Our repair shops clean greasy parts at benches where we don't want electrical equipment near liquid. We need a mobile parts washer that runs on shop air.

1. Quantity: 3,000 a year.
2. Supply: compressed air only, 8 bar and 100 L/min, through a standard 7.2 mm quick plug. No electric power.
3. It carries 50 L of water-based cleaner with a rust inhibitor. The level can be read from outside at any time, also in use.
4. One person can wash a part under a brush fed with at least 3 L/min of cleaner, soak parts in a bath of at least 35 L, and blow them dry. Brush and air gun stow on the machine.
5. Parts measure up to 450 x 350 mm and weigh up to 30 kg in all. Whatever they lie on carries 300 N.
6. Chips over 2 mm must not return to the stored cleaner.
7. The working rim is 900 to 1,150 mm above the floor.
8. Width and depth are at most 750 mm each, with handle and open lid included. With the lid open the height is at most 1,600 mm.
9. One person rolls it, filled, over a smooth shop floor. The handle takes a push or pull of 100 N.
10. Empty mass is at most 30 kg, so that two people can lift it into a van.
11. The lid keeps spray in, opens with one hand at 30 N or less, and stays open by itself.
12. Any vessel under pressure limits that pressure by itself, and stands 1.5 times the pressure at which it does so.
13. Spent cleaner drains into a 10 mm hose. Settled sludge can be taken out without dismantling the machine.

# The design

## What the brief adds up to

Fifty litres of cleaner, 30 kg of parts and a machine of about 33.5 kg make 113.5 kg, or 280 N on each of four wheels. The hose to the brush climbs to about 1.2 m above the lowest cleaner. The supply is air at 8 bar, far more than that lift needs.

## Moving the cleaner without a pump

| Choice | Alternative | Why it loses | Chosen |
|---|---|---|---|
| Lifting the cleaner | Air-driven diaphragm pump on an open tank | Its valves work in dirty liquid, and it needs its own pipework to fill a bath | Air at 0.5 bar on the liquid: 50,000 / 9,810 = 5.1 m of head |
| Tank shape | Welded box, 400 mm panels | Flat panels bend: to stay at 0.31 x 0.05 x (400/4)² = 155 MPa they must be 4 mm thick | Round tank, 380 mm across, domed ends |
| Carrying the basin | Central pipe alone | 300 N at the front of the grid, 220 mm out, puts 66 N·m on a hand-tight union | Central pipe plus two posts 182 mm in front |
| Lid | Hinge on the rear rim | It needs separate stops and splash sides, and opens to 1,020 + 506 = 1,526 mm | Side wings that are also the hinge arms; 1,441 mm open |

## The tank

At the 0.5 bar working pressure the hoop stress is 0.05 x 190 / 1.2 = 8 MPa. At a 1 bar proof test the flatter bottom dome sees 0.1 x 900 / (2 x 1.2) = 38 MPa. The knuckles and weld seams see more, so every tank is proved.

The 50 L mark is 522 mm above the floor. Dip tube and pickup tube both end at 166 mm. Soaking therefore lifts (522 − 166) x π x 188.8² = 40 L, and 10 L stays below with the sludge. The basin holds about 603 x 447 x 117 + 610 x 454 x 72 mm = 51 L, so 40 L plus 4 L of steel parts stays below the rim.

The level tube is open to the tank at both ends and reads correctly under pressure.

## Air side, in order of flow

A tee behind the quick plug feeds the gun at line pressure, through a 1 mm orifice plate clamped in the gun's inlet. A blocked tip would still rise to 8 bar, so the nozzle has four 1 mm side vents. They pass the orifice's air at 9 / 4 = 2.25 bar absolute, or 1.25 bar on the gauge, where 2 bar is the limit. The regulator drops the rest to 0.5 bar, a needle valve meters it, and a three-way valve sends it to the tank, holds it or vents the tank. All this hangs on one control head in a neck that leans 19 degrees forward, towards the user. The gauge screws into the head's left side and reads the tank's own pressure.

The relief valve sits on the same head, on the tank side of the three-way valve, so no lever can cut it off. Its spring gives 4.5 N and the poppet's weight 0.4 N. Over a seat 10.5 mm in mean diameter that is 4.9 / 86.6 = 0.057 MPa, or 0.57 bar.

## Basin, strainer and grid

The middle of the floor falls as a cone to a central stub, joined to the tank through a G1 ball valve. Open, it fills the tank, lifts the bath and lets it fall back. Shut, it sends the pressure to the brush. The strainer over the stub has 60 slots of 1.5 x 30 mm, about five times the valve's bore in area. Its blank middle turns the rising jet aside.

The grid stands on six folded feet. With 300 N in the middle of one foot, the 28 mm web and its flange see 300 x 330 / 4 / 299 = 83 MPa.

## Lid and hoses

The pivots lie inside the rear corners, so the lid's tail swings down behind the basin and the open lid takes little depth. Disc springs add friction. The brush hose passes the rear wall through a fixed fitting, because the lid's tail would pinch a loose hose there. A hanger on the lid carries its arch.

## Frame and running gear

Two 140 mm wheels run on a 12 mm through axle. The wheel's centre is 48 mm outside its bracket: 280 x 48 / 170 = 79 MPa, doubled if one wheel takes a sill alone. Two swivel castors stand under pressed legs in front.

Handle and posts are clamped by M6 screws in thick-walled sockets. A 100 N push, 191 mm above the sleeves and shared by two legs, gives 9,550 / 296 = 32 MPa in the 18 x 1.5 mm tube.

## Making 3,000 a year

| Pieces | Material | Process | What it asks of the shape |
|---|---|---|---|
| Tank halves | steel DC01, 1.2 mm | spinning | large radii, side holes cut afterwards |
| Basin, lid, castor legs | steel DC01, 1.5, 0.8 and 3 mm (the basin's deep draw calls for DC04, not in the model yet) | pressing | generous corners, one thickness |
| Wings, brackets, gussets, grid feet, small straps | steel DC01 | laser, brake | inside radius of about one thickness |
| Grid | steel DC01, 1.5 mm | perforating | webs wider than the sheet is thick |
| Necks, bosses | mild steel S235 | turning, welding | threads clear of the seam |
| Sockets, sleeves, posts; axle | S235 tube; S355 bar | sawing | stock sizes; 3 mm walls where tapped |
| Handle, gun hook | S235 | bending | one radius each |
| Control head, flow body | aluminium 6061-T6 | turning, milling | flat port seats |
| Union tails, needle, poppet, knobs, gun orifice | brass C360 | turning | thread reliefs |
| Coupling nuts | zinc | die casting, threading | draft on the ribs |
| Dip tube, pickup, drain tube, strainer, clip | stainless steel 304 | sawing, bending, laser | plain forms |
| Brush handle | PP | injection moulding | tapered bore |
| Lid strip, relief disc | NBR rubber | cutting from sheet | flat, one thickness |

Spinning needs only mandrels for the tank. The rectangular basin can't be spun, so it gets a draw die.

Bought: wheels, castors, ball valves, regulator, gauge, elbows, hoses, blow gun, bristles, seals and screws.

## Order of assembly

1. Weld the necks and bosses into the halves and the drain tube to its boss, then the girth seam, sockets, legs and axle. Prove at 1 bar and coat outside.
2. Fit wheels, castors, drain valve and level tube.
3. Screw the regulator to the flow valve, and both to the three-way valve on the head. Only then fit the wash valve, which stands where the regulator swings. Lower the connector and the head into their necks.
4. Stand the posts in their sockets, lower the basin on and fit the feed hose.
5. Insert the handle and tighten the six lock screws to 3 N·m.
6. Hinge the lid, glue the rubber strip round its rear skirt, then add brush, grid and gun.

## Check against the brief

| Need | Verdict |
|---|---|
| 1. 3,000 a year | Processes chosen for it; not costed |
| 2. Air only, 100 L/min | No electric power, 7.2 mm plug: met. Flow: not shown yet. The gun's 3 mm nozzle alone would draw several hundred L/min at 8 bar; the 1 mm orifice cuts that to 0.785 x 9 x 12 = 85 L/min, for a weaker jet. The brush adds at most 5 x 1.5 = 8 L/min. That makes 93, but with a hole of 1.05 mm it would be 102, so the hole's tolerance must be set and the draw measured. The bath is to be lifted with the gun at rest |
| 3. 50 L, visible level | Met; marked at 522 mm |
| 4. Brush 3 L/min | To be tested; I estimate 3 to 5 |
| 4. Bath 35 L | Met, 40 L |
| 4. Drying, stowage | Stowage met. The gun should reach about the middle of the basin, and its weaker jet must still dry parts; both to be tested |
| 5. 450 x 350 mm, 30 kg, 300 N | Size met on a 599 x 443 mm grid; load met on the feet by calculation, 83 MPa where DC01 may yield at 140. A heavy part on a small point between feet, and the tank's thin dome under the full basin, are to be tested |
| 6. Chips over 2 mm | Met for compact chips, with 1.5 mm slots; **missed** for long thin swarf, which can pass end-on. A mesh finer than such swarf must cover the slots and the gap round the strainer's edge, and will slow the bath; how fine it must be, and what holds it down against the rising jet, is to be worked out |
| 7. Rim height | Met, 1,020 mm |
| 8. Size | Met; 663 wide, about 665 deep with handle and open lid, 1,441 high |
| 9. Rolling, 100 N | The handle's tube holds by calculation, 32 MPa where S235 yields at 235; the socket welds on the thin tank wall and the rolling effort are to be tested |
| 10. 30 kg empty | **Missed**, about 33.5 kg with the hoses. Tank shell 7.9, basin 8.3, lid 2.3 and grid with feet 4.3 already make 23 kg. May the buyer's people lift the loose grid separately? That leaves 33.5 − 4.3 = 29.2 kg, plus what the changes still to come add; whether they stay within 30 − 29.2 = 0.8 kg is to be checked |
| 11. Lid 30 N, stays open | About 25 N: (6.6 + 3.7 N·m) / 0.42 m; the friction is to be tested. Open, its weight lies behind the pivots. Shut, the lid slopes forwards and its skirt ends about 5 mm above the rear rim, so a rubber strip round the skirt's rear hangs 9 mm lower, past the rim's edge. A notch in it, which stops just above the rim, clears the feed hose when the lid is open. How much spray still escapes there is to be tested |
| 12. Pressure | Relief at 0.57 bar by calculation, proof at 1 bar, a ratio of 1.75. That the tank stands it isn't shown yet: the 38 MPa is for the plain dome, and the stress in the knuckles, at the holes and in the seams must be worked out before release. Every tank is then to be proved. Relief flow with a failed regulator is to be tested |
| 13. Draining | Met by calculation. The drain alone would leave the last 7 L, so a tube runs from it down to 11 mm above the tank's lowest point, and air pressure pushes the cleaner up it into the hose. About π x 11² x 895 = 340,000 mm³, or 0.3 L, stays and leaves with the sludge by the bottom plug, into a tray |

Trade-offs, accepted where I name no change:

- The tank is bare steel inside and depends on the inhibitor, which may not reach the wall above the cleaner. Whether the inside needs a coating is to be settled before release.
- With the three-way valve in its middle position the tank stays pressurised. The gauge sits on the tank side and shows it; on the regulator it would read the same with the tank vented. The user must vent before opening anything. The valve must have only two positions, feed and vent; which one fits between the flow valve and the head is to be worked out.
- The plug's head is 36 mm above the floor, so the sludge tray must be shallow.
- The posts end 3 mm below the plate under the basin, and their load passes through the lock screws' friction. 300 N at the front of the grid puts 300 x 220 / 182 = 363 N on the two posts; the screws' grip at 3 N·m is to be worked out and tested against it.
- Drips on the open lid run off behind the basin. A gutter must catch them, or someone slips; it hangs below the surface of a full bath, so it must lift out to be emptied. How it hangs there, past the feed hose and the lid's tail, is to be worked out.
- The bath stands only about 45 to 60 mm above the grid, so taller parts must be turned over to soak.
- The basin's floor is level outside the cone, and a film of cleaner stays there.
- The machine should be rolled only with the cleaner back in the tank, since a full bath makes it top-heavy. Wheels and castors must stand farther apart, both across and along the machine; how far is to be worked out with a full bath and 30 kg of parts, and so is the strength of the axle and castor legs, which a longer overhang bends more. The model below has none of the changes still to come; they and the buyer's answer on the mass hold up its release.

design.py (build123d, millimetres) builds the pieces and their assembly, and ends with product, the parts list, where each made piece names the folder of its shop programs. Its other words: bodies: what moves as one, the first standing still; joins: how the copies of a body hold; joints: a tree, each at 0 in the pose drawn; flexible: thin and springy; stops: copies that meet at the end of a range; rolls: how it runs on the floor; springs: their two ends; order: each copy with the way it comes from, and how far; show: about six seconds of the product at work; along: threaded on before the wire is fixed; carries: the load of its use; yearly: how many are made in a year; spec: the ratings, loads, sizes and flows of such a product; turn: leaves its place by turning; harnesses: wires and cables with their ends, holds and runs, cut to length; fills: oil, gas, sand, potting or vacuum in a vessel, not drawn. Part 1 of 3:

FILE: design.py
"""Mobile air-operated parts washer: a lidded basin on a wheeled pressure tank."""
from functools import cache
from itertools import pairwise
from math import asin, atan2, cos, degrees, hypot, radians, sin, sqrt, tan

from build123d import *


# Threads as (major diameter, pitch); G sizes to ISO 228
G18, G14, G38, G12, G1 = (9.728, 0.907), (13.157, 1.337), (16.662, 1.337), (20.955, 1.814), (33.249, 2.309)
M4, M5, M6, M10, M10F, M12F, M30F, M45F = (4, 0.7), (5, 0.8), (6, 1), (10, 1.5), (10, 1), (12, 1), (30, 1.5), (45, 1.5)

# Tank
TANK_R, TANK_TOP, CROWN, KNUCKLE = 190, 656, 420, 70
TANK_T, TANK_LOW, LOW_CROWN = 1.2, 58, 900  # the flatter bottom leaves room for a tray under its plug
LITRES, FILL_Z = 50, 522
DRAW_Z = 166  # both tubes end here: 10 litres and the sludge stay in the tank, so the basin can't run over
KNEE_Z = TANK_LOW + LOW_CROWN - sqrt((LOW_CROWN - KNUCKLE) ** 2 - (TANK_R - KNUCKLE) ** 2)
RIB_TOP, RIB_LOW, RIB_W, RIB_H = 364, 325, 14, 3.5
LAP_TOP, LAP_LOW, LAP_GAP, LAP_FLARE = 351, 342, 0.2, 1  # lap of the girth seam; its flare leads the upper half in
NECK_D, NECK_FOOT, NECK_BORE, NECK_L, NECK_OUT, NECK_THREAD, LEAN = 46, 60, 36, 35, 32, 16, 19
BOSS_L, BOSS_OUT, WELD_PLAY = 16, 13, 0.2
BOSS_D = {G14: 24, G38: 28, G12: 32}  # holes for the G1/4 level, G3/8 drain and G1/2 sludge ports
DRAIN_ANGLE, DRAIN_Z, LEVEL_ANGLE, LEVEL_Z = 216, 147, -27, (137, 552)
DRAIN_TUBE_D, DRAIN_TUBE_WALL, DRAIN_TUBE_R, DRAIN_TUBE_Z = 18, 1.5, 60, 70  # ends this far from the axis, just above the sludge port
LEVEL_D, LEVEL_BORE, LEVEL_PLAY, TICK_PITCH, TICKS, TICK_D, TICK_DEEP = 12, 8, 1, 10, 36, 2.5, 0.2  # round-bottomed ticks; the top one is the fill mark

# Running gear
LEG_ANGLES, CASTOR_R, CASTOR_H, CASTOR_D, TRAIL, SWIVEL, STEM_HOLE = (-128, -52), 248, 100, 75, 28, 25, 10.5
LEG_T, LEG_NOSE, LEG_SPREAD, LEG_SKIRT, LEG_ROOT = 3, 24, 20, 11, 140
LEG_Z = CASTOR_H + LEG_T
GUSSET_T, GUSSET_W, GUSSET_FOOT, GUSSET_TOP = 2, 26, 225, 168
WHEEL_D, WHEEL_W, WHEEL_HUB, WHEEL_RIM, WHEEL_X = 140, 36, 40, 94, 179
AXLE_D, AXLE_Y, AXLE_L = 12, 170, 408
BRACKET_X, BRACKET_T, BRACKET_TOP, BRACKET_ARCS = 128, 3, 165, (69, 77, 100, KNEE_Z)
SPACER_D, SPACER_WALL = 16, 1.5
SPACER_L = WHEEL_X - WHEEL_HUB / 2 - BRACKET_X - BRACKET_T - 0.5

# Supports and handle
SOCKET_D, SOCKET_WALL, SOCKET_L, SOCKET_Z = 27, 3, 54, 473
POST_D, POST_WALL, POST_L, POST_X, POST_ROOM = 20, 1.5, 349, 90, 3
SLEEVE_D, SLEEVE_WALL, SLEEVE_L = 25, 3, 52
LOCK_L = 8  # the lock screws take 3 Nm; more would dent the tubes
HANDLE_D, HANDLE_WALL, HANDLE_R, HANDLE_KNEE, HANDLE_REACH = 18, 1.5, 40, 606, 164
SOCKET_Y = -sqrt((TANK_R + SOCKET_D / 2) ** 2 - POST_X**2)
POST_Y = SOCKET_Y + SOCKET_D / 2 - SOCKET_WALL - POST_D / 2  # the screws press each tube to the far wall
SLEEVE_Y, SLEEVE_Z = POST_Y - (POST_D + SLEEVE_D) / 2, SOCKET_Z + SOCKET_L
HANDLE_Y = SLEEVE_Y + SLEEVE_D / 2 - SLEEVE_WALL - HANDLE_D / 2
HOOK_D, HOOK_R, HOOK_UP, HOOK_OUT, HOOK_TIP, HOOK_ALONG, GUN_EYE = 5, 12, 26, 37, 22, 130, 10  # hook for the gun

# Basin and grid
BASIN_T = 1.5
RIM_Z, RIM_W, RIM_D, RIM_CORNER, RIM_EDGE, RIM_LIP = 1020, 654, 498, 28, 4, 8
BOWL_W, BOWL_D, BOWL_CORNER, FLOOR_Z, FLOOR_R = 610, 454, 31, 830, 17
STEP_Z, STEP_IN, STEP_H = 948, 3.5, 8
SUMP_D, SUMP_FLAT, STUB_L = 330, 50, 24  # the cone carries the full basin on its stub
BAR_L, BAR_W, BAR_T, BAR_Y = 300, 40, 3, -186  # spreads the supports' load under the floor
STRAINER_D, STRAINER_T, BRIDGE_W, BRIDGE_L = 200, 1.5, 12, 44
SLOTS, SLOT_R, SLOT_L, SLOT_W = 60, 70, 30, 1.5  # over five times the connector's bore in all
GRID_W, GRID_D, GRID_CORNER, GRID_T, GRID_Z = 599, 443, 25.5, 1.5, 930
GRID_HOLE, GRID_PITCH, GRID_COUNT = 5, 10.5, (55, 41)
KNOB_HOLE, GRID_KNOB_Y, GRID_TILT = 6.6, 17 * GRID_PITCH, 28  # a second knob at the front tilts the grid out from under the hinges
FOOT_COUNT, FOOT_PITCH, FOOT_L, FOOT_TOE, FOOT_WEB, FOOT_FLANGE = 6, 104, 390, 30, 28, 22
FOOT_H = GRID_Z - FLOOR_Z - BASIN_T

# Lid
LID_T = 0.8
LID_W, LID_D, LID_CORNER, LID_SKIRT = 660, 506, 20, 14
PANEL_W, PANEL_FRONT, PANEL_REAR, PANEL_H, NOTCH_W, NOTCH_Y, KNOB_Y = 540, -232, 158, 5, 88, -200, -214
PIVOT_Y, PIVOT_Z, LID_OFF, LID_SWING = 208, 980, 57, 92.1
WING_X, WING_T, WING_TOP, WING_DEEP, WING_FLANGE, WING_EYE, PIVOT_HOLE = 292.5, 1.2, 395, 80, 20, 9, 7.3
WING_HOLE, WING_HOLES = 4, ((385, 28), (52, -15))
PIVOT_NUT, PIVOT_SHOULDER, SHIM_T = (5, 9, 4.2), 2.6, 0.5  # weld nut DIN 928 as thread, flats, height; the shoulder sets the disc spring's squeeze on the wing's unpainted eye
EAR_T, EAR_W, EAR_STEP, EAR_FOOT, EAR_JOG, EAR_END, EAR_HOLE = 2, 30, 10, 44, 14, 8, 5.2
CLIP_D, CLIP_R, CLIP_GRIP, CLIP_REACH = 2, 3, 12, 24
STRAP_T, STRAP_W, STRAP_L, STRAP_FOOT = 1.2, 12, 44, 16
BRUSH_Y, BRUSH_Z = 206, 1176
LID_STRIP_T, LID_STRIP_TOP, LID_STRIP_LOW, LID_STRIP_FRONT = 1.5, 5, 23, 127  # covers the skirt where the shut lid stands clear of the rim
LID_NOTCH_W, LID_NOTCH_TOP = 36, 18  # room for the feed hose behind the open lid

# Hoses as (outside, bore), and what holds them
WASH_HOSE, AIR_HOSE = (12, 8), (9, 6)
BULKHEAD_X, BULKHEAD_Z = 264, 1001  # above the bath, on the last flat of the rear wall, since the wing swings through the corner itself
BULKHEAD_HOLE, BULKHEAD_FLATS, BULKHEAD_L = 13.5, 17, 22  # G1/4 to ISO 228
BRUSH_RISE, TEE_TURN = 25, 12  # the inner elbow and the tee are set to point along their hoses
CRIMP_D, CRIMP_L, CRIMP_LIP, BARB_HEX, BARB_L = 10.5, 19, 0.5, 6, 20  # a sleeve is crimped over each end of the air hose
JET_D, JET_T, JET_BORE = 11, 1, 1  # the orifice plate under the gun's barb keeps its draw to 85 L/min
HANGER_X, HANGER_Z, HANGER_SLOPE = 178, 1350, 38  # where and how steeply the brush hose crosses its hanger on the lid
HANGER_FOOT, HANGER_DROP, HANGER_LEG, HANGER_LIP, HANGER_FLARE = 30, 13, 7, 5, 30
HANGER_GAP = 11.6  # the hanger nips the hose, which a hand draws out with the brush
TIE_T, TIE_W, TIE_L, TIE_SPAN, TIE_GAP = 0.8, 10, 40, 12, 3.5  # bridge for a cable tie 4.8 wide
FLOOR_TIE, FLOOR_TIE_TURN, WALL_TIE_Z = (255, -15), 30, 905  # the wall's tie keeps the feed hose clear of the open lid's tail

# Turned outlines as (diameter, z). A union's pieces share z = 0 at the neck's end face.
NECK = [(43, 0), (M45F[0], -1), (M45F[0], -19), (NECK_D - WELD_PLAY, -20)]
NECK_FLARE = [(NECK_D - WELD_PLAY, -23), (NECK_FOOT - WELD_PLAY, -30)]
NECK_IN = [(37.2, 0), (NECK_BORE, -1.6)]
RING_SEAT, RING_GROOVE = 32, (-8, -4.85)  # O-ring 32 x 2.5
SPIGOT = [(34.6, -12), (35.8, -10.5), (35.8, 0), (42.5, 0), (42.5, 3)]
TAIL_SEAT, TAIL_SOCKET, TAIL_RELIEF = 12, (28.1, -12, 3), (30, 12, 16)
TAIL_BORE, TAIL_KEY = 22.5, 22.2  # for a 22 mm hexagon key, which also passes through the dip tube
TAIL = SPIGOT + [(36, 3), (36, TAIL_SEAT), (G1[0], TAIL_SEAT), (G1[0], 25.5), (30.2, 27)]  # G1 to ISO 228, into the connector valve
DIP_D, DIP_WALL, DIP_L = 28, 1, TANK_TOP + NECK_OUT + TAIL_SOCKET[2] - DRAW_Z
NUT_D, NUT_TOP, NUT_LOW, NUT_HOLE, NUT_RIBS, NUT_RIB, NUT_DRAFT = 52, 7, -14, 36.5, 8, 6, 1.5
NUT_RELIEF = (45.5, -0.15, 3)
HEAD_D, HEAD_H, HEAD_FLAT, HEAD_RELIEF, SEAT_D, SEAT_Z = 36, 52, 14.5, (27.6, 52, 54.5), 10, 66
HEAD = SPIGOT + [(HEAD_D, 3), (HEAD_D, HEAD_H), (M30F[0], HEAD_H), (M30F[0], 63), (28, 64), (13, 64), (SEAT_D + 1, SEAT_Z)]
AIR_Z, WASH_Z, AIRWAY_D, AIRWAY_Y, PORT_SEAT, PORT_TAP, PORT_DRILL, PORT_CORE = 41, 20, 6, 11.5, 21, 15.5, 18, 11.8  # G1/4 ports to ISO 228
PICKUP_D, PICKUP_WALL, PICKUP_THREAD, PICKUP_KNEE = 10, 2, 12, 110
GAUGE_FLAT, GAUGE_TAP, GAUGE_CORE, GAUGE_DRILL = 16, 8.5, 8.7, 14  # G1/8 port on the tank side; its drill opens into the airway
CAP = [(41, 0), (42, 0.5), (42, 50), (40, 51)]
CAP_THREAD, CAP_ROOM, CAP_CORE, CAP_BORE, CAP_DEEP, VENT_D, VENT_Z, VENT_ANGLES = 15, 21, 28.5, 20, 47, 5, 18, (30, 60, 90)
DISC_D, DISC_T, LIFT, SPRING_D, SPRING_WIRE = 16, 2, 3, 14, 1
POPPET = [(19, 0), (19.6, 0.3), (19.6, 12), (11, 12), (11, 28), (10, 29)]
POPPET_Z, SPRING_L = SEAT_Z + DISC_T - 1.2, 20
SELECTOR_FRONT, FLOW_X, FLOW_FLAT, FLOW_IN, FLOW_OUT = 71, 54, 13.5, -55, -39
FLOW = [(22, 0), (24, -1), (24, -23), (34, -26), (34, -66), (32, -67)]
FLOW_THREAD, FLOW_BORE, FLOW_SEAT, ORIFICE = 17, 10, -46, 4
FLOW_MOUTH = [(M12F[0] - M12F[1], 0), (M12F[0] - M12F[1], -21.5), (FLOW_BORE, -23)]  # leads the O-ring in
NEEDLE = [(2, -48), (5, -42), (5, -29), (8.9, -29), (9.9, -28), (9.9, -13.4), (M12F[0], -12.3), (M12F[0], 3), (23, 3), (24, 3.5), (24, 10), (22, 11)]
NEEDLE_GROOVE, NEEDLE_RELIEF, NEEDLE_NECK, KEEPER_Z, KEEPER_L = (7, -27, -24.35), (10.4, 1, 3), (7.6, -22, -13), -19, 8
KNOB = [(13, 0), (14, 0.5), (14, 19), (10, 22)]
KNOB_WAIST, KNOB_THREAD = (10, 3, 13), 11
INLET = [(8.8, -22), (M10F[0], -21.4), (M10F[0], 0), (17, 0), (17, 19), (15, 20), (15, 33), (9.5, 33), (9.5, 46), (7.5, 50)]
INLET_BORE, INLET_RELIEF, INLET_NECK = 5, (8.4, -2, 0), (CLIP_GRIP, 20, 28)
INLET_BARBS = [(8, z, z + 3) for z in (33, 37.5, 42)]  # three ridges bite into the hose
GRIP = [(14, 0), (19, -88), (23, -98), (32, -105), (32, -108), (31, -108), (30.75, -120)]
GRIP_IN = [(M10F[0], 0), (M10F[0], -24), (14.5, -89), (19, -100), (26.5, -107), (27, -120)]
FERRULE_D, FERRULE_WALL, FERRULE_L, BRISTLE_L = 32, 0.5, 32, 68
STRAP_Z = GRIP[4][1] - FERRULE_L / 2

# Bought valves: thread, bore, length, thread depth, across flats, height of the stem's neck
CONNECTOR, DRAIN, SELECTOR, WASH = (G1, 25, 74, 16, 40, 35), (G38, 10, 44, 10.5, 21, 22), (G14, 8, 56, 11, 20, 24), (G14, 8, 44, 11, 18, 16)
DRAIN_CRANK, SELECTOR_CRANK, LEVER_UP = 8, 30, 1.3  # the selector's lever is cranked higher, to pass the flow knob at vent
NIPPLE_HEX, DRAIN_HEX, STUD, NIPPLE_STUD, ELBOW_H, ELBOW_IN, ELBOW_OUT, REGULATOR, TEE_BRANCH, TEE_L = 12.5, 5, 8, 10, 15, 10, 24, 34, 37, 54
UP, DOWN = (Align.CENTER, Align.CENTER, Align.MIN), (Align.CENTER, Align.CENTER, Align.MAX)


def frame(at, z, x):
    return Plane(at, x_dir=x, z_dir=z).location


def boss_at(angle, z):
    """The face of a boss in the tank wall: z outward, x up."""
    return Rot(0, 0, angle) * frame((TANK_R + BOSS_OUT, 0, z), (1, 0, 0), (0, 0, 1))


def knuckle_at(side, low=LEG_Z, high=KNEE_Z):
    """Three points (out, z) up the tank's lower knuckle, in a plane so far beside its axis."""
    return [(sqrt((TANK_R - KNUCKLE + sqrt(KNUCKLE**2 - (KNEE_Z - z) ** 2)) ** 2 - side**2), z) for z in (low, (low + high) / 2, high)]


# Places
AT_NECK = Pos(0, 0, TANK_TOP + NECK_OUT)
AT_HEAD = Pos(0, 0, TANK_TOP - CROWN) * Rot(LEAN, 0, 0) * Pos(0, 0, CROWN + NECK_OUT)
AT_STUB = AT_NECK * Pos(0, 0, CONNECTOR[2] + 2 * TAIL_SEAT) * Rot(180, 0, 0)
AT_DRAIN, AT_LEVEL = boss_at(DRAIN_ANGLE, DRAIN_Z), [boss_at(LEVEL_ANGLE, z) for z in LEVEL_Z]
AT_SLUDGE = Pos(0, 0, TANK_LOW - BOSS_L + 2) * Rot(180, 0, 0)
AT_BULKHEAD = frame((BULKHEAD_X, BOWL_D / 2 + BASIN_T, BULKHEAD_Z), (0, 1, 0), (0, 0, -1))
TANK_HOLES = {1: [(AT_NECK, NECK_FOOT), (AT_HEAD, NECK_D), (AT_LEVEL[1], BOSS_D[G14])], -1: [(AT_SLUDGE, BOSS_D[G12]), (AT_DRAIN, BOSS_D[G38]), (AT_LEVEL[0], BOSS_D[G14])]}
BASIN_HOLES = [(AT_STUB, NECK_D), (AT_BULKHEAD, BULKHEAD_HOLE)]
SUMP_DEEP = FLOOR_Z + BASIN_T - AT_STUB.position.Z - STUB_L
LEVEL_L = LEVEL_Z[1] - LEVEL_Z[0] - 2 * (ELBOW_IN + LEVEL_PLAY)
TICK_TOP = FILL_Z - LEVEL_Z[0] - ELBOW_IN - LEVEL_PLAY
GUSSET_BACK = (GUSSET_TOP - LEG_Z, knuckle_at(GUSSET_W / 2 - GUSSET_T)[2][0] - GUSSET_FOOT)
GUSSET_RISE, GUSSET_L, GUSSET_EDGE = atan2(*GUSSET_BACK), hypot(*GUSSET_BACK), 2 * GUSSET_T + 1


def turned(outside, inside=None):
    """A solid of revolution about z, from outlines that run the same way."""
    inside = inside or [(0, outside[0][1]), (0, outside[-1][1])]
    with BuildPart() as part:
        with BuildSketch(Plane.XZ):
            Polygon(*[(d / 2, z) for d, z in outside + inside[::-1]], align=None)
        revolve(axis=Axis.Z)
    return part.part


def rod(d, z0, z1, bore=0):
    return turned([(d, z0), (d, z1)], [(bore, z0), (bore, z1)])


def groove(d, z0, z1):
    return rod(d + 20, z0, z1, d)


def drilled(d, z0, z1):
    """A hole from z0 to z1 with the 140 degree point beyond."""
    point = d / 2 * tan(radians(20)) * (1 if z1 > z0 else -1)
    return turned([(d, z0), (d, z1), (0, z1 + point)], [(0, z0)])


def hexagon(flats, z0, z1):
    with BuildPart() as part:
        with BuildSketch(Plane.XY.offset(z0)):
            RegularPolygon(flats / 2, 6, major_radius=False)
        extrude(amount=z1 - z0)
    return part.part


def strip(middle, t, x0, x1):
    """Sheet bent along x through the (y, z) points of its middle line; inside radius t."""
    with BuildPart() as part:
        with BuildSketch(Plane.YZ.offset(x0)):
            with BuildLine():
                FilletPolyline(*middle, radius=1.5 * t)
            trace(line_width=t)
        extrude(amount=x1 - x0)
    return part.part


def bent(path, d, wall=0):
    with BuildPart() as part:
        with BuildSketch(Plane(path @ 0, z_dir=path % 0)):
            Circle(d / 2)
            if wall:
                Circle(d / 2 - wall, mode=Mode.SUBTRACT)
        sweep(path=path)
    return part.part


def path_through(points, radius):
    with BuildLine() as path:
        FilletPolyline(*points, radius=radius)
    return path.wire()


def tank_line(side):
    """The outside of the upper (1) or lower (-1) half, as (r, z); the lower takes the upper in a bell."""
    apex, radius, z = (TANK_TOP, CROWN, RIB_TOP) if side > 0 else (TANK_LOW, LOW_CROWN, RIB_LOW)
    turn, bell = degrees(asin((TANK_R - KNUCKLE) / (radius - KNUCKLE))), TANK_R + TANK_T + LAP_GAP
    bead = [(TANK_R, z + side * RIB_W / 2), (TANK_R + RIB_H, z), (TANK_R, z - side * RIB_W / 2)]
    mouth = [(TANK_R, LAP_LOW)] if side > 0 else [(TANK_R, LAP_LOW - 5), (bell, LAP_LOW - 1), (bell, LAP_TOP - 3), (bell + LAP_FLARE, LAP_TOP)]
    with BuildLine() as line:
        crown = JernArc((0, apex), (1, 0), radius, -side * turn)
        knuckle = JernArc(crown @ 1, crown % 1, KNUCKLE, -side * (90 - turn))
        FilletPolyline(knuckle @ 1, *bead, *mouth, radius=5)
    return line.wire()


def make_tank_half(side):
    line = tank_line(side)
    with BuildPart() as half:
        with BuildSketch(Plane.XZ):
            with BuildLine():
                add(line)
                Polyline(line @ 1, (0, (line @ 1).Y), line @ 0)
            make_face()
        revolve(axis=Axis.Z)
        offset(amount=-TANK_T, openings=half.faces().filter_by(GeomType.PLANE))
        for place, d in TANK_HOLES[side]:
            with Locations(place):
                Cylinder(d / 2, 45, align=DOWN, mode=Mode.SUBTRACT)
    return half.part


def make_neck(outline, length):
    return turned(outline + [(outline[-1][0], -length)], NECK_IN + [(NECK_BORE, -length)])


def make_boss(thread):
    d = BOSS_D[thread] - WELD_PLAY
    return turned([(d - 1, 0), (d, -0.5), (d, -BOSS_L)], [(thread[0], 0), (thread[0], -BOSS_L)])


def leg_form():
    tip = CASTOR_R + LEG_NOSE / sin(radians(LEG_SPREAD))
    half = (tip - LEG_ROOT) * tan(radians(LEG_SPREAD))
    with BuildPart() as form:
        with BuildSketch(Plane.XY.offset(LEG_Z)) as plan:
            Polygon((LEG_ROOT, -half), (tip, 0), (LEG_ROOT, half), align=None)
            fillet(plan.vertices().sort_by(Axis.X)[-1], LEG_NOSE)
        extrude(amount=-LEG_SKIRT)
        fillet(form.edges().group_by(Axis.Z)[-1].sort_by(Axis.X)[1:], 2 * LEG_T)
    return form.part


def make_leg():
    with BuildPart() as leg:
        add(leg_form())
        offset(amount=-LEG_T, openings=[leg.faces().sort_by(Axis.Z)[0], leg.faces().sort_by(Axis.X)[0]])
        Cylinder(knuckle_at(0)[0][0], 2 * LEG_Z, align=UP, mode=Mode.SUBTRACT)
        with Locations((CASTOR_R, 0, LEG_Z)):
            Hole(STEM_HOLE / 2)
    return leg.part


def gusset_side():
    """A cheek that follows leg and tank; x runs up the gusset's back."""
    arc = [Vector(r - GUSSET_FOOT, z - LEG_Z).rotate(Axis.Z, -degrees(GUSSET_RISE)) for r, z in knuckle_at(GUSSET_W / 2 - GUSSET_T)]
    with BuildSketch() as side:
        with BuildLine():
            ThreePointArc(*arc)
            Polyline(arc[2], (GUSSET_L, 0), (0, 0), arc[0])
        make_face()
    return side.sketch


def make_gusset():
    y, z = (GUSSET_W - GUSSET_T) / 2, GUSSET_T / 2
    with BuildPart() as gusset:
        add(strip([(-y, GUSSET_EDGE), (-y, z), (y, z), (y, GUSSET_EDGE)], GUSSET_T, 0, GUSSET_L))
        with BuildSketch(*[Plane.XZ.offset(s * y) for s in (-1, 1)]):
            with Locations((0, GUSSET_EDGE)):
                add(gusset_side())
        extrude(amount=GUSSET_T / 2, both=True)
    return gusset.part


def make_axle_bracket():  # a cradle, welded all along the knuckle
    arcs = [[(y - AXLE_Y, z - WHEEL_D / 2) for y, z in knuckle_at(BRACKET_X, *span)] for span in pairwise(BRACKET_ARCS)]
    toe, top, y = arcs[0][0], BRACKET_TOP - WHEEL_D / 2, arcs[-1][2][0]
    with BuildPart() as bracket:
        with BuildSketch() as plate:
            with BuildLine():
                for arc in arcs:
                    ThreePointArc(*arc)
                Polyline(arcs[-1][2], (y, top), (y + 5, top), (22, -15), (-13, -15), (toe[0], toe[1] - 5), toe)
            make_face()
            fillet(plate.vertices().group_by(Axis.Y)[0], 10)
            Circle((AXLE_D + WELD_PLAY) / 2, mode=Mode.SUBTRACT)
        extrude(amount=BRACKET_T)
    return bracket.part


def make_tube(d, wall, length):
    return rod(d, 0, length, d - 2 * wall)


def make_socket(d=SOCKET_D, wall=SOCKET_WALL, length=SOCKET_L):
    with BuildPart() as socket:
        add(make_tube(d, wall, length))
        with Locations(Location((0, 0, length / 2), (90, 0, 0))):
            Cylinder(M6[0] / 2, d, align=UP, mode=Mode.SUBTRACT)
    return socket.part


def handle_path():
    leg = [(0, 0), (0, HANDLE_KNEE - SLEEVE_Z), (-HANDLE_REACH, HANDLE_KNEE - SLEEVE_Z + HANDLE_REACH)]
    return path_through([(-POST_X, *p) for p in leg] + [(POST_X, *p) for p in leg[::-1]], HANDLE_R)


HOOK_WAY = Vector(0, 1, 1).normalized()  # square to the handle's slope


def hook_path():
    heel = HOOK_WAY * HOOK_UP
    return path_through([HOOK_WAY * HANDLE_D / 2, heel, heel + (HOOK_OUT, 0, 0), heel + (HOOK_OUT, 0, HOOK_TIP)], HOOK_R)


def drain_path():
    """From the drain boss's inner end, inward and down to the sludge."""
    reach = TANK_R + BOSS_OUT - DRAIN_TUBE_R
    return path_through([(0, 0, -BOSS_L), (0, 0, -reach), (DRAIN_TUBE_Z - DRAIN_Z, 0, -reach)], HANDLE_R)


def make_level_tube():
    with BuildPart() as tube:
        add(rod(LEVEL_D, 0, LEVEL_L, LEVEL_BORE))
        with Locations(*[((LEVEL_D + TICK_D) / 2 - TICK_DEEP, 0, TICK_TOP - k * TICK_PITCH) for k in range(TICKS)]):
            Cylinder(TICK_D / 2, LEVEL_D, rotation=(90, 0, 0), mode=Mode.SUBTRACT)
    return tube.part


@cache
def basin_form():
    """All that lies under the basin's wet face and rim."""
    floor = FLOOR_Z + BASIN_T
    with BuildPart() as bowl:
        for z, inset in ((RIM_Z, 0), (STEP_Z + STEP_H, 0), (STEP_Z, STEP_IN), (floor, STEP_IN)):
            with BuildSketch(Plane.XY.offset(z)):
                RectangleRounded(BOWL_W - 2 * inset, BOWL_D - 2 * inset, BOWL_CORNER - inset)
        loft(ruled=True)
        for z, radius in ((STEP_Z + STEP_H, 6), (STEP_Z, 6), (floor, FLOOR_R)):
            fillet(bowl.edges().filter_by_position(Axis.Z, z - 0.01, z + 0.01), radius)
        with Locations((0, 0, floor)):
            Cone(SUMP_FLAT / 2, SUMP_D / 2, SUMP_DEEP, align=DOWN)
    with BuildPart() as form:
        with BuildSketch(Plane.XY.offset(RIM_Z)):
            RectangleRounded(RIM_W, RIM_D, RIM_CORNER)
        extrude(amount=floor - RIM_Z - 40)
        add(bowl.part, mode=Mode.SUBTRACT)
        fillet(form.edges().group_by(Axis.Z)[-1], RIM_EDGE)
    return form.part


def make_basin():
    with BuildPart() as basin:
        add(basin_form())
        offset(amount=-BASIN_T, openings=basin.faces().sort_by(Axis.Z)[0])
        with BuildSketch(Plane.XY.offset(RIM_Z - RIM_LIP)):
            Rectangle(2 * RIM_W, 2 * RIM_D)
            Rectangle(BOWL_W + 10, BOWL_D + 10, mode=Mode.SUBTRACT)
        extrude(amount=-RIM_Z, mode=Mode.SUBTRACT)
        for place, d in BASIN_HOLES:
            with Locations(place):
                Cylinder(d / 2, 45, align=DOWN, mode=Mode.SUBTRACT)
    return basin.part


def make_floor_bar():
    with BuildPart() as bar:
        with BuildSketch():
            RectangleRounded(BAR_L, BAR_W, 5)
        extrude(amount=BAR_T)
    return bar.part


def make_strainer():  # its blank middle turns the jet from the drain aside, and its slots keep chips out of the tank
    with BuildPart() as strainer:
        with BuildSketch():
            Circle(STRAINER_D / 2)
            Circle(KNOB_HOLE / 2, mode=Mode.SUBTRACT)
            with PolarLocations(SLOT_R, SLOTS):
                SlotOverall(SLOT_L, SLOT_W, mode=Mode.SUBTRACT)
        extrude(amount=STRAINER_T)
    return strainer.part


def make_drain_bridge():
    with BuildPart() as bridge:
        Box(BRIDGE_L, BRIDGE_W, BRIDGE_W, align=DOWN)
        Hole(M6[0] / 2)
    return bridge.part


def make_grid():
    with BuildSketch() as plan:
        RectangleRounded(GRID_W, GRID_D, GRID_CORNER)
    knobs = [Vector(0, y) for y in (-GRID_KNOB_Y, GRID_KNOB_Y)]
    holes = [Wire.make_circle((KNOB_HOLE if p.position in knobs else GRID_HOLE) / 2, Plane(p.position)) for p in GridLocations(GRID_PITCH, GRID_PITCH, *GRID_COUNT)]
    return Solid.extrude(Face(plan.wire(), holes), (0, 0, GRID_T))


def foot_outline():
    with BuildSketch() as foot:
        with Locations((0, FOOT_H / 2)):
            Rectangle(FOOT_L, FOOT_H - 4 * GRID_T)
        RectangleRounded(FOOT_L - 2 * FOOT_TOE, 2 * (FOOT_H - FOOT_WEB), 20, mode=Mode.SUBTRACT)
    return foot.sketch


def flanged(outline, t, edge, flange, x0, x1):
    """A flat outline with one flange folded up, its outer face at y = edge."""
    with BuildPart() as part:
        extrude(outline, amount=t, dir=(0, 0, 1))
        add(strip([(edge - 3 * t, t / 2), (edge - t / 2, t / 2), (edge - t / 2, flange)], t, x0, x1))
    return part.part


def make_grid_foot():
    with BuildPart() as foot:
        add(flanged(foot_outline(), GRID_T, FOOT_H, FOOT_FLANGE, -FOOT_L / 2, FOOT_L / 2))
        for x in (-FOOT_L / 2, FOOT_L / 2 - FOOT_TOE):
            add(strip([(3 * GRID_T, GRID_T / 2), (GRID_T / 2, GRID_T / 2), (GRID_T / 2, FOOT_FLANGE)], GRID_T, x, x + FOOT_TOE))
    return foot.part


@cache
def lid_form():
    """The lid's inside; z = 0 is the flat border."""
    half = [(PANEL_W / 2, PANEL_REAR), (PANEL_W / 2, PANEL_FRONT), (NOTCH_W / 2, PANEL_FRONT), (NOTCH_W / 2, NOTCH_Y)]
    with BuildPart() as form:
        with BuildSketch():
            RectangleRounded(LID_W - 2 * LID_T, LID_D - 2 * LID_T, LID_CORNER)
        extrude(amount=-LID_SKIRT)
        fillet(form.edges().group_by(Axis.Z)[-1], 4)
        with BuildSketch() as panel:
            Polygon(*half[::-1], *[(-x, y) for x, y in half], align=None)
            fillet(panel.vertices(), 13)
        extrude(amount=PANEL_H, taper=45)
        fillet(form.edges().group_by(Axis.Z)[-1], 3)
        fillet(form.faces().filter_by(Plane.XY).sort_by(Axis.Z)[1].inner_wires()[0].edges(), 3)
    return form.part


def make_lid():
    with BuildPart() as lid:
        add(lid_form())
        offset(amount=LID_T, openings=lid.faces().sort_by(Axis.Z)[0])
        with Locations((0, KNOB_Y, LID_T)):
            Hole(KNOB_HOLE / 2)
    return lid.part


def make_lid_strip():
    """Rubber round the rear of the lid's skirt, drawn in the lid's own place."""
    with BuildPart() as rubber:
        with BuildSketch(Plane.XY.offset(-LID_STRIP_TOP)):
            RectangleRounded(LID_W + 2 * LID_STRIP_T, LID_D + 2 * LID_STRIP_T, LID_CORNER + LID_T + LID_STRIP_T)
            RectangleRounded(LID_W, LID_D, LID_CORNER + LID_T, mode=Mode.SUBTRACT)
            with Locations((0, LID_STRIP_FRONT)):
                Rectangle(2 * LID_W, 2 * LID_D, align=(Align.CENTER, Align.MAX), mode=Mode.SUBTRACT)
        extrude(amount=LID_STRIP_TOP - LID_STRIP_LOW)
        with Locations((BULKHEAD_X, LID_D / 2, -LID_NOTCH_TOP)):
            Box(LID_NOTCH_W, 10, 10, align=DOWN, mode=Mode.SUBTRACT)
    return rubber.part


def wing_outline():
    """About the pivot, x up the open lid; the shoulder stops it on the basin's rim."""
    shoulder, back, front = RIM_Z - PIVOT_Z, LID_OFF - 2 * WING_T, LID_OFF - WING_DEEP
    with BuildSketch() as wing:
        Polygon((0, -WING_EYE), (shoulder, front), (WING_TOP, front), (WING_TOP, back), (shoulder, back), (shoulder, WING_EYE), (0, WING_EYE), align=None)
        fillet(wing.vertices().group_by(Axis.X)[-1].sort_by(Axis.Y)[0], 18)
        Circle(WING_EYE)
        Circle(PIVOT_HOLE / 2, mode=Mode.SUBTRACT)
        with Locations(*WING_HOLES):
            Circle(WING_HOLE / 2, mode=Mode.SUBTRACT)
    return wing.sketch


def make_wing_right():
    return flanged(wing_outline(), WING_T, LID_OFF, WING_FLANGE, RIM_Z - PIVOT_Z, WING_TOP)


def make_wing_left():
    return mirror(make_wing_right(), Plane.XZ)


def make_hinge_ear():
    low, high = EAR_T / 2, EAR_STEP + EAR_T / 2
    with BuildPart() as ear:
        add(strip([(-EAR_FOOT, low), (-EAR_JOG, low), (-EAR_JOG, high), (EAR_END, high)], EAR_T, -EAR_W / 2, EAR_W / 2))
        Hole(EAR_HOLE / 2)
    return ear.part


def make_brush_strap():
    mid = STRAP_T / 2
    return strip([(STRAP_L - mid, STRAP_FOOT), (STRAP_L - mid, mid), (mid, mid), (mid, STRAP_FOOT)], STRAP_T, -STRAP_W / 2, STRAP_W / 2)


def make_hose_hanger():
    """Of the brush strap's strip: z = 0 is the lid, the hose lies at y = 0 and goes in from +y."""
    foot, leg = STRAP_T / 2, HANGER_GAP + 1.5 * STRAP_T
    lip = (HANGER_LEG + HANGER_LIP * cos(radians(HANGER_FLARE)), leg + HANGER_LIP * sin(radians(HANGER_FLARE)))
    return strip([(HANGER_FOOT, foot), (-HANGER_DROP, foot), (-HANGER_DROP, leg), (HANGER_LEG, leg), lip], STRAP_T, -STRAP_W / 2, STRAP_W / 2)


def make_tie_bridge():  # the hose lies on it along y, and the tie passes under it
    low, high = TIE_T / 2, TIE_GAP + TIE_T / 2
    half = [(TIE_SPAN / 2, high), (TIE_SPAN / 2, low), (TIE_L / 2, low)]
    return strip([(-y, z) for y, z in half[::-1]] + half, TIE_T, -TIE_W / 2, TIE_W / 2)


def clip_path():
    """A wire fork: x = 0 is the sheet, and its jaws close round (CLIP_REACH, 0)."""
    jaw, swell, wrap = (CLIP_GRIP + CLIP_D) / 2, 25, 18
    half = (jaw + CLIP_R) * cos(radians(swell)) - CLIP_R
    with BuildLine() as path:
        base = Line((CLIP_D / 2, CLIP_R - half), (CLIP_D / 2, half - CLIP_R))
        corner = JernArc(base @ 1, base % 1, CLIP_R, -90)
        leg = Line(corner @ 1, (CLIP_REACH - (jaw + CLIP_R) * sin(radians(swell)), half))
        knee = JernArc(leg @ 1, leg % 1, CLIP_R, swell)
        grip = JernArc(knee @ 1, knee % 1, jaw, -swell - wrap)
        lip = JernArc(grip @ 1, grip % 1, CLIP_R, wrap + 45)
        horn = PolarLine(lip @ 1, 5, direction=lip % 1)
        mirror([corner, leg, knee, grip, lip, horn], Plane.XZ)
    return path.wire()


def make_knob():
    with BuildPart() as knob:
        add(turned(KNOB))
        add([groove(*KNOB_WAIST), rod(M6[0], 0, KNOB_THREAD), drilled(5, 0, KNOB_THREAD + 3)], mode=Mode.SUBTRACT)
    return knob.part


def make_union_tail():
    with BuildPart() as tail:
        add(turned(TAIL))
        add([groove(RING_SEAT, *RING_GROOVE), groove(*TAIL_RELIEF), rod(*TAIL_SOCKET)], mode=Mode.SUBTRACT)
        add([rod(TAIL_BORE, 0, TAIL[-1][1]), hexagon(TAIL_KEY, 0, TAIL[-1][1])], mode=Mode.SUBTRACT)
    return tail.part


def nut_form():
    slope = 2 * tan(radians(NUT_DRAFT)) * (NUT_TOP - NUT_LOW)
    with BuildPart() as form:
        add(turned([(NUT_D, NUT_LOW), (NUT_D - slope, NUT_TOP)]))
        fillet(form.edges().sort_by(Axis.Z)[-1], 1)
        with PolarLocations(NUT_D / 2 - 0.5, NUT_RIBS):
            add(turned([(NUT_RIB, NUT_LOW), (NUT_RIB - slope, NUT_TOP - 1.5)]))
    return form.part


def make_coupling_nut():
    with BuildPart() as nut:
        add(nut_form())
        add([rod(NUT_HOLE, NUT_LOW, NUT_TOP), rod(M45F[0], NUT_LOW, NUT_RELIEF[2]), rod(*NUT_RELIEF)], mode=Mode.SUBTRACT)
    return nut.part


def port(thread=G14):
    """A flat seat at z = 0 with a tapped port under it."""
    with BuildPart() as cut:
        Box(PORT_SEAT, PORT_SEAT, 10, align=UP)
        add([rod(thread[0], -PORT_TAP, 0), drilled(PORT_CORE, 0, -PORT_DRILL)])
    return cut.part


AT_AIR_PORT = frame((0, -HEAD_FLAT, AIR_Z), (0, -1, 0), (1, 0, 0))
AT_WASH_PORT = frame((HEAD_FLAT, 0, WASH_Z), (1, 0, 0), (0, 1, 0))
AT_GAUGE_PORT = frame((-GAUGE_FLAT, 0, AIR_Z), (-1, 0, 0), (0, 0, 1))
AT_FLOW_IN = frame((0, FLOW_FLAT, FLOW_IN), (0, 1, 0), (1, 0, 0))
AT_KEEPER = frame((0, -4, KEEPER_Z), (0, -1, 0), (1, 0, 0))
AT_FLOW_OUT = frame((-FLOW_FLAT, 0, FLOW_OUT), (-1, 0, 0), (0, 1, 0))


def make_control_head():
    low = SPIGOT[0][1]
    with BuildPart() as head:
        add(turned(HEAD))
        add([groove(RING_SEAT, *RING_GROOVE), groove(*HEAD_RELIEF)], mode=Mode.SUBTRACT)
        add([rod(M10F[0], low, low + PICKUP_THREAD + 2), drilled(M10F[0] - M10F[1], low, WASH_Z + 3)], mode=Mode.SUBTRACT)  # liquid
        add(drilled(SEAT_D, SEAT_Z, AIR_Z), mode=Mode.SUBTRACT)  # to the relief seat
        with Locations((0, AIRWAY_Y)):
            add(drilled(AIRWAY_D, low, AIR_Z + 3), mode=Mode.SUBTRACT)  # air down to the tank
        with Locations(AT_AIR_PORT):
            add(drilled(AIRWAY_D, 0, -HEAD_FLAT - AIRWAY_Y), mode=Mode.SUBTRACT)
        with Locations(AT_GAUGE_PORT):
            Box(PORT_SEAT, PORT_SEAT, 10, align=UP, mode=Mode.SUBTRACT)
            add([rod(G18[0], -GAUGE_TAP, 0), drilled(GAUGE_CORE, 0, -GAUGE_DRILL)], mode=Mode.SUBTRACT)
        with Locations(AT_AIR_PORT, AT_WASH_PORT):
            add(port(), mode=Mode.SUBTRACT)
    return head.part


def pickup_path():
    drop = (AT_HEAD * Pos(0, 0, -PICKUP_KNEE)).position.Z - DRAW_Z
    end = (0, -drop * sin(radians(LEAN)), -PICKUP_KNEE - drop * cos(radians(LEAN)))
    return path_through([(0, 0, SPIGOT[0][1] + PICKUP_THREAD), (0, 0, -PICKUP_KNEE), end], 30)


def make_relief_cap():
    with BuildPart() as cap:
        add(turned(CAP))
        add([rod(M30F[0], 0, CAP_THREAD), rod(CAP_CORE, 0, CAP_ROOM), rod(CAP_BORE, 0, CAP_DEEP)], mode=Mode.SUBTRACT)
        with Locations(*[Rot(0, 0, a) * Location((0, 0, VENT_Z), (0, 90, 0)) for a in VENT_ANGLES]):
            Cylinder(VENT_D / 2, 30, align=UP, mode=Mode.SUBTRACT)
    return cap.part


def make_poppet():
    with BuildPart() as poppet:
        add(turned(POPPET))
        add(rod(DISC_D, 0, DISC_T / 2), mode=Mode.SUBTRACT)
    return poppet.part


def make_flow_body():
    with BuildPart() as body:
        add(turned(FLOW))
        add([rod(M12F[0], -FLOW_THREAD, 0), turned(FLOW_MOUTH), rod(FLOW_BORE, FLOW_SEAT, 0), drilled(ORIFICE, 0, FLOW_IN + 3)], mode=Mode.SUBTRACT)
        with Locations(AT_FLOW_IN, AT_FLOW_OUT):
            add(port(), mode=Mode.SUBTRACT)
        with Locations(AT_KEEPER):
            add(rod(M4[0], -2, 20), mode=Mode.SUBTRACT)  # a set screw keeps the needle in
    return body.part


def make_flow_needle():
    with BuildPart() as needle:
        add(turned(NEEDLE))
        add([groove(*NEEDLE_GROOVE), groove(*NEEDLE_RELIEF), groove(*NEEDLE_NECK)], mode=Mode.SUBTRACT)
    return needle.part


def make_brush_inlet():
    with BuildPart() as inlet:
        add(turned(INLET))
        add([groove(*INLET_RELIEF), groove(*INLET_NECK), *[groove(*barb) for barb in INLET_BARBS], rod(INLET_BORE, INLET[0][1], INLET[-1][1])], mode=Mode.SUBTRACT)
    return inlet.part


def make_brush_handle():
    return turned(GRIP, GRIP_IN)


# Bought parts


def make_bristles():
    with BuildPart() as knot:
        add(turned([(31, 0), (31, -20), (28, -20), (27, -BRISTLE_L)], [(6, 0), (6, -BRISTLE_L)]))
        with PolarLocations(13, 24):
            add(rod(3.2, -BRISTLE_L, -20))
    return knot.part


def make_tyre():
    r, w = WHEEL_D / 2, WHEEL_W / 2
    with BuildPart() as tyre:
        add(rod(WHEEL_D, -w, w, WHEEL_RIM))
        fillet(tyre.edges().filter_by(GeomType.CIRCLE).group_by(SortBy.RADIUS)[-1], 12)
        with Locations((0, 0, -6), (0, 0, 6)):
            Torus(r, 1.3, mode=Mode.SUBTRACT)
    return tyre.part


def make_wheel_disc():
    half = [(22, WHEEL_HUB / 2), (26, 12), (62, 7), (80, 9), (86, WHEEL_W / 2), (WHEEL_RIM, WHEEL_W / 2)]
    with BuildPart() as disc:
        add(turned(half + [(d, -z) for d, z in half[::-1]]))
        Hole((AXLE_D + 0.3) / 2)
        with PolarLocations(24, 5):
            Hole(3)
    return disc.part


def make_castor_head():
    return turned([(8.4, 14), (10, 13), (10, 0), (33, 0), (38, -3), (38, -9), (12, -9), (12, -12.1), (17, -12.1), (17, -14)])


AT_CASTOR_WHEEL = Location((0, TRAIL, CASTOR_D / 2 - CASTOR_H), (0, 90, 0))


def make_castor_fork():
    with BuildPart() as fork:
        with BuildSketch(Plane.YZ) as side:
            Polygon((-20, -9.2), (20, -9.2), (TRAIL + 12, -72), (TRAIL - 10, -72), (-20, -20), align=None)
            fillet(side.vertices().group_by(Axis.Y)[0], 7)
        extrude(amount=16.5, both=True)
        with BuildSketch() as plan:
            Rectangle(33, 80, align=(Align.CENTER, Align.MIN))
            Circle(20)
        extrude(amount=-80, mode=Mode.INTERSECT)
        with BuildSketch(Plane.XY.offset(-11.9)):
            with Locations((0, 30)):
                SlotOverall(90, 28, rotation=90)
        extrude(amount=-80, mode=Mode.SUBTRACT)
        add(rod(40, -11.9, -9.2))
        Hole(6.1)
        with Locations(AT_CASTOR_WHEEL):
            add([rod(8, -17, 17), rod(13, 16.5, 19), rod(13, -19, -16.5)])
    return fork.part


def make_castor_hub():
    half = [(18, 13.8), (20, 6), (46, 6), (48, 11), (54, 11)]
    return turned(half + [(d, -z) for d, z in half[::-1]], [(8.2, 13.8), (8.2, -13.8)])


def make_castor_tyre():
    with BuildPart() as tyre:
        add(rod(CASTOR_D, -11, 11, 54))
        fillet(tyre.edges().filter_by(GeomType.CIRCLE).group_by(SortBy.RADIUS)[-1], 6)
    return tyre.part


def make_valve_body(thread, bore, length, deep, flats, neck, branch=0):
    """The pipe runs along x and the stem up; a branch is the third port, below."""
    ends = [(Rot(0, s * 90, 0), length / 2) for s in (-1, 1)] + [(Rot(180, 0, 0), branch)] * bool(branch)
    barrel = [(flats - 2, 0.55 * bore + 6), (flats + 4, 0.55 * bore + 3)]
    with BuildPart() as body:
        with Locations(Rot(0, 90, 0)):
            add(turned(barrel + [(d, -z) for d, z in barrel[::-1]]))
        add(rod(0.3 * bore + 10, 0, neck))
        for way, end in ends:
            with Locations(way):
                add([rod(flats - 3, 0, end - 1), hexagon(flats, end - deep - 1, end)])
        Sphere(0.75 * bore + 0.1, mode=Mode.SUBTRACT)
        add(rod(0.3 * bore + 3.2, bore / 2, neck), mode=Mode.SUBTRACT)
        for way, end in ends:
            with Locations(way):
                add(turned([(bore, bore / 2), (bore, end - deep), (thread[0], end - deep), (thread[0], end)]), mode=Mode.SUBTRACT)
    return body.part


def make_valve_spindle(thread, bore, length, deep, flats, neck, crank=0, branch=False):
    """Ball, stem and nut, with a cranked lever along x; a three-way ball opens away from its lever."""
    top = neck + (2.3 if crank else 12)
    with BuildPart() as spindle:
        Sphere(0.75 * bore)
        add([rod(0.3 * bore + 3, 0, neck), rod(0.3 * bore + 3, top, top + 6), hexagon(0.3 * bore + 8, top, top + 4)])
        Box(0.2 * bore + 2, 0.2 * bore + 2, top, align=UP)
        with Locations(Rot(0, 90, 0)):
            add(rod(bore, -bore, 0 if branch else bore), mode=Mode.SUBTRACT)
        if branch:
            add(rod(bore - 1, -bore, 2), mode=Mode.SUBTRACT)
        if crank:
            z = neck + LEVER_UP
            add(strip([(-8, z), (10, z), (24, z + crank), (70, z + crank)], 2, -6, 6).rotate(Axis.Z, -90))
    return spindle.part


def make_lever_grip():
    with BuildPart() as grip:
        with Locations((51, 0)):
            Box(48, 15, 5)
        fillet(grip.edges().filter_by(Axis.Z).group_by(Axis.X)[-1], 6)
        with Locations((35, 0)):
            Box(70, 11.95, 1.95, mode=Mode.SUBTRACT)
    return grip.part


def make_wing_handle(bore, hub, reach):
    half = [(hub / 2 - 0.5, 0), (reach, 9), (reach, 21), (hub / 2 + 1.5, 19), (hub / 2 - 1.5, 11.7)]
    with BuildPart() as handle:
        with BuildSketch(Plane.XZ) as wings:
            Polygon(*half, *[(-x, z) for x, z in half[::-1]], align=None)
            fillet(wings.vertices().filter_by(lambda v: abs(v.X) > reach - 1), 4)
        extrude(amount=3.5, both=True)
        add(rod(hub, 0, 11.7))
        Box(0.2 * bore + 2, 0.2 * bore + 2, 30, mode=Mode.SUBTRACT)
    return handle.part


def make_fitting(thread, flats, height, nose, bore, stud=STUD):
    """A stud under z = 0, a hexagon on it, and the outline of its nose from there."""
    with BuildPart() as fitting:
        add([rod(thread[0], -stud, 0), hexagon(flats, 0, height), turned([(d, height + z) for d, z in nose])])
        Hole(bore / 2)
    return fitting.part


def make_nipple(thread, flats, height):
    return make_fitting(thread, flats, height, [(thread[0], 0), (thread[0], NIPPLE_STUD)], round(thread[0]) - 6, NIPPLE_STUD)


def make_barb(thread, flats, height, hose, barb, length, bore):
    return make_fitting(thread, flats, height, [(hose, 0)] + [(d, length * k / 5) for k in range(1, 5) for d in (hose, barb)] + [(hose, length)], bore)


def make_air_plug():  # quick plug, European 7.2 mm profile
    return make_fitting(G14, 17, 6, [(12, 0), (12, 6), (9.5, 7.5), (9.5, 10), (12, 11.5), (12, 14), (10, 15), (10, 20)], 7.2)


def make_elbow():
    with BuildPart() as elbow:
        add([rod(G14[0], -STUD, 0), hexagon(17, 0, 4), rod(15, 0, ELBOW_H + 7)])
        fillet(elbow.edges().sort_by(Axis.Z)[-1], 4)
        with Locations(Location((0, 0, ELBOW_H), (0, 90, 30))):
            add([rod(13, 0, ELBOW_IN), hexagon(17, ELBOW_IN - 2, ELBOW_OUT - 4), rod(16, ELBOW_IN, ELBOW_OUT)])
            add([rod(7, -3, ELBOW_OUT), rod(LEVEL_D, ELBOW_IN, ELBOW_OUT)], mode=Mode.SUBTRACT)
        add(rod(7, -STUD, ELBOW_H), mode=Mode.SUBTRACT)
    return elbow.part


def make_tee():
    with BuildPart() as tee:
        add([rod(G14[0], -STUD, 0), hexagon(20, 0, TEE_L)])
        with Locations(Location((0, 0, TEE_BRANCH), (90, 0, 0))):
            add(rod(18, 0, 16))
            add([rod(G14[0], 7, 16), rod(7, 0, 16)], mode=Mode.SUBTRACT)
        add([rod(7.5, -STUD, TEE_L), rod(G14[0], TEE_L - 13, TEE_L)], mode=Mode.SUBTRACT)
    return tee.part


def make_regulator():
    """Bonnet up; inlet at +x, outlet at -y."""
    end = REGULATOR / 2
    with BuildPart() as body:
        Box(REGULATOR, REGULATOR, REGULATOR)
        chamfer(body.edges().filter_by(Axis.Z), 6)
        add(turned([(37, end - 5), (37, end + 4), (30, end + 8), (30, end + 18)]))
        for way, thread in ((Rot(0, 90, 0), G14), (Rot(90, 0, 0), G14)):
            with Locations(way):
                add([rod(6, -3, end), rod(thread[0], end - 11, end)], mode=Mode.SUBTRACT)
        add(rod(8, end + 8, end + 18), mode=Mode.SUBTRACT)
    return body.part


def make_regulator_knob():
    with BuildPart() as knob:
        add(turned([(7.8, -10), (7.8, 0.1), (28, 0.1), (26, 20), (23, 22)]))
        with PolarLocations(14.5, 12):
            add(rod(4, 5, 22), mode=Mode.SUBTRACT)
    return knob.part


def make_gauge_case():
    with BuildPart() as case:
        add([rod(G18[0], -STUD, 0), hexagon(14, 0, 7), turned([(36, 7), (40, 9), (40, 26)])])
    return case.part


def make_gauge_dial():
    with BuildPart() as dial:
        add(turned([(41, 26), (41, 31), (39, 33)], [(2, 26), (2, 28), (36, 28), (36, 33)]))
        with Locations((0, 0, 28)):
            with PolarLocations(14.5, 11, -45, 270, endpoint=True):
                Box(4, 0.8, 1, mode=Mode.SUBTRACT)
    return dial.part


def make_gauge_pointer():
    with BuildPart() as pointer:
        with BuildSketch(Plane.XY.offset(28)):
            Circle(2.5)
            Polygon((5, 3.5), (3.5, 5), (-10.2, -9.8), (-9.8, -10.2), align=None)
        extrude(amount=1)
        add(rod(2, 26, 28))
    return pointer.part


GUN_HEEL, GUN_BEND, GUN_NOSE = Vector(-29, -72), Vector(-12, 16), Vector(50, 37)
AT_GUN_HEEL = Plane(GUN_HEEL, z_dir=GUN_HEEL - GUN_BEND).location


def make_blow_gun():
    """About its hanging eye, x toward the nozzle and y up."""
    with BuildPart() as gun:
        add(bent(path_through([GUN_HEEL, GUN_BEND, GUN_NOSE], 20), 17))
        with Locations(Plane(GUN_NOSE, z_dir=GUN_NOSE - GUN_BEND)):
            add(turned([(14, 0), (14, 6), (8, 14), (6, 28)], [(0, 0), (0, 10), (3, 10), (3, 28)]))
        with Locations(Plane(GUN_NOSE, z_dir=GUN_NOSE - GUN_BEND).location * Pos(0, 0, 20)):
            for turn in ((90, 0, 0), (0, 90, 0)):
                Cylinder(0.5, 10, rotation=turn, mode=Mode.SUBTRACT)  # side vents, for a blocked tip
        with BuildSketch():
            Polygon((-18, -14), (12, -12), (36, 8), (34, 30), (-8, 15), align=None)
            Circle(GUN_EYE / 2, mode=Mode.SUBTRACT)
        extrude(amount=3, both=True)
        with BuildSketch():
            Polygon((22, 22), (18, -12), (0, -34), (-12, -68), (-4, -70), (8, -40), (34, -14), (36, 27), align=None)  # trigger
        extrude(amount=6.5, both=True)
        with Locations((28, 10)):
            Cylinder(3, 15)  # the trigger's pivot rivet
        with Locations(*[(-2.8 + 2.4 * k, -66 + 6 * k) for k in range(4)]):
            Cylinder(1.5, 14)  # finger ribs
        with Locations(AT_GUN_HEEL):
            add(rod(G14[0], -9, 0), mode=Mode.SUBTRACT)
    return gun.part


def make_screw(d, length, head, height, key):
    with BuildPart() as screw:
        add([rod(d, -length, 0), turned([(head, 0), (head, height - 1), (head - 2, height)])])
        add(hexagon(key, height * 0.45, height), mode=Mode.SUBTRACT)
    return screw.part


def make_keeper_screw():
    with BuildPart() as screw:
        add(rod(M4[0], 0, KEEPER_L))
        add(hexagon(2, KEEPER_L - 2.5, KEEPER_L), mode=Mode.SUBTRACT)
    return screw.part

def make_weld_nut(d, flats, height):
    with BuildPart() as nut:
        Box(flats, flats, height, align=UP)
        Hole(d / 2)
    return nut.part


def make_sludge_plug():  # a low head, turned by a spanner from the side
    with BuildPart() as plug:
        add([rod(G12[0], -14, 0), hexagon(27, 0, 6)])
    return plug.part


def make_retainer():
    return turned([(23, 0), (23, 0.6), (15, 1.8)], [(AXLE_D, 0), (AXLE_D, 1.8)])


def make_pivot_screw():  # DIN 923
    with BuildPart() as screw:
        add(turned([(5, -7), (5, 0), (7, 0)] + [(d, PIVOT_SHOULDER + z) for d, z in ((7, 0), (11, 0), (11, 2), (10, 2.7))]))
        with Locations((0, 0, PIVOT_SHOULDER + 2.7)):
            Box(12, 1.2, 2.6, mode=Mode.SUBTRACT)
    return screw.part


def make_disc_spring():  # drawn free; the screw's head presses it 0.2 flatter, with 700 N
    return turned([(14, 0), (14, 0.8)], [(7.2, 0.3), (7.2, 1.1)])


def make_bulkhead_socket():  # the outer elbow's stud draws it against the basin's wall
    with BuildPart() as socket:
        add(hexagon(BULKHEAD_FLATS, 0, BULKHEAD_L))
        Hole(G14[0] / 2)
    return socket.part
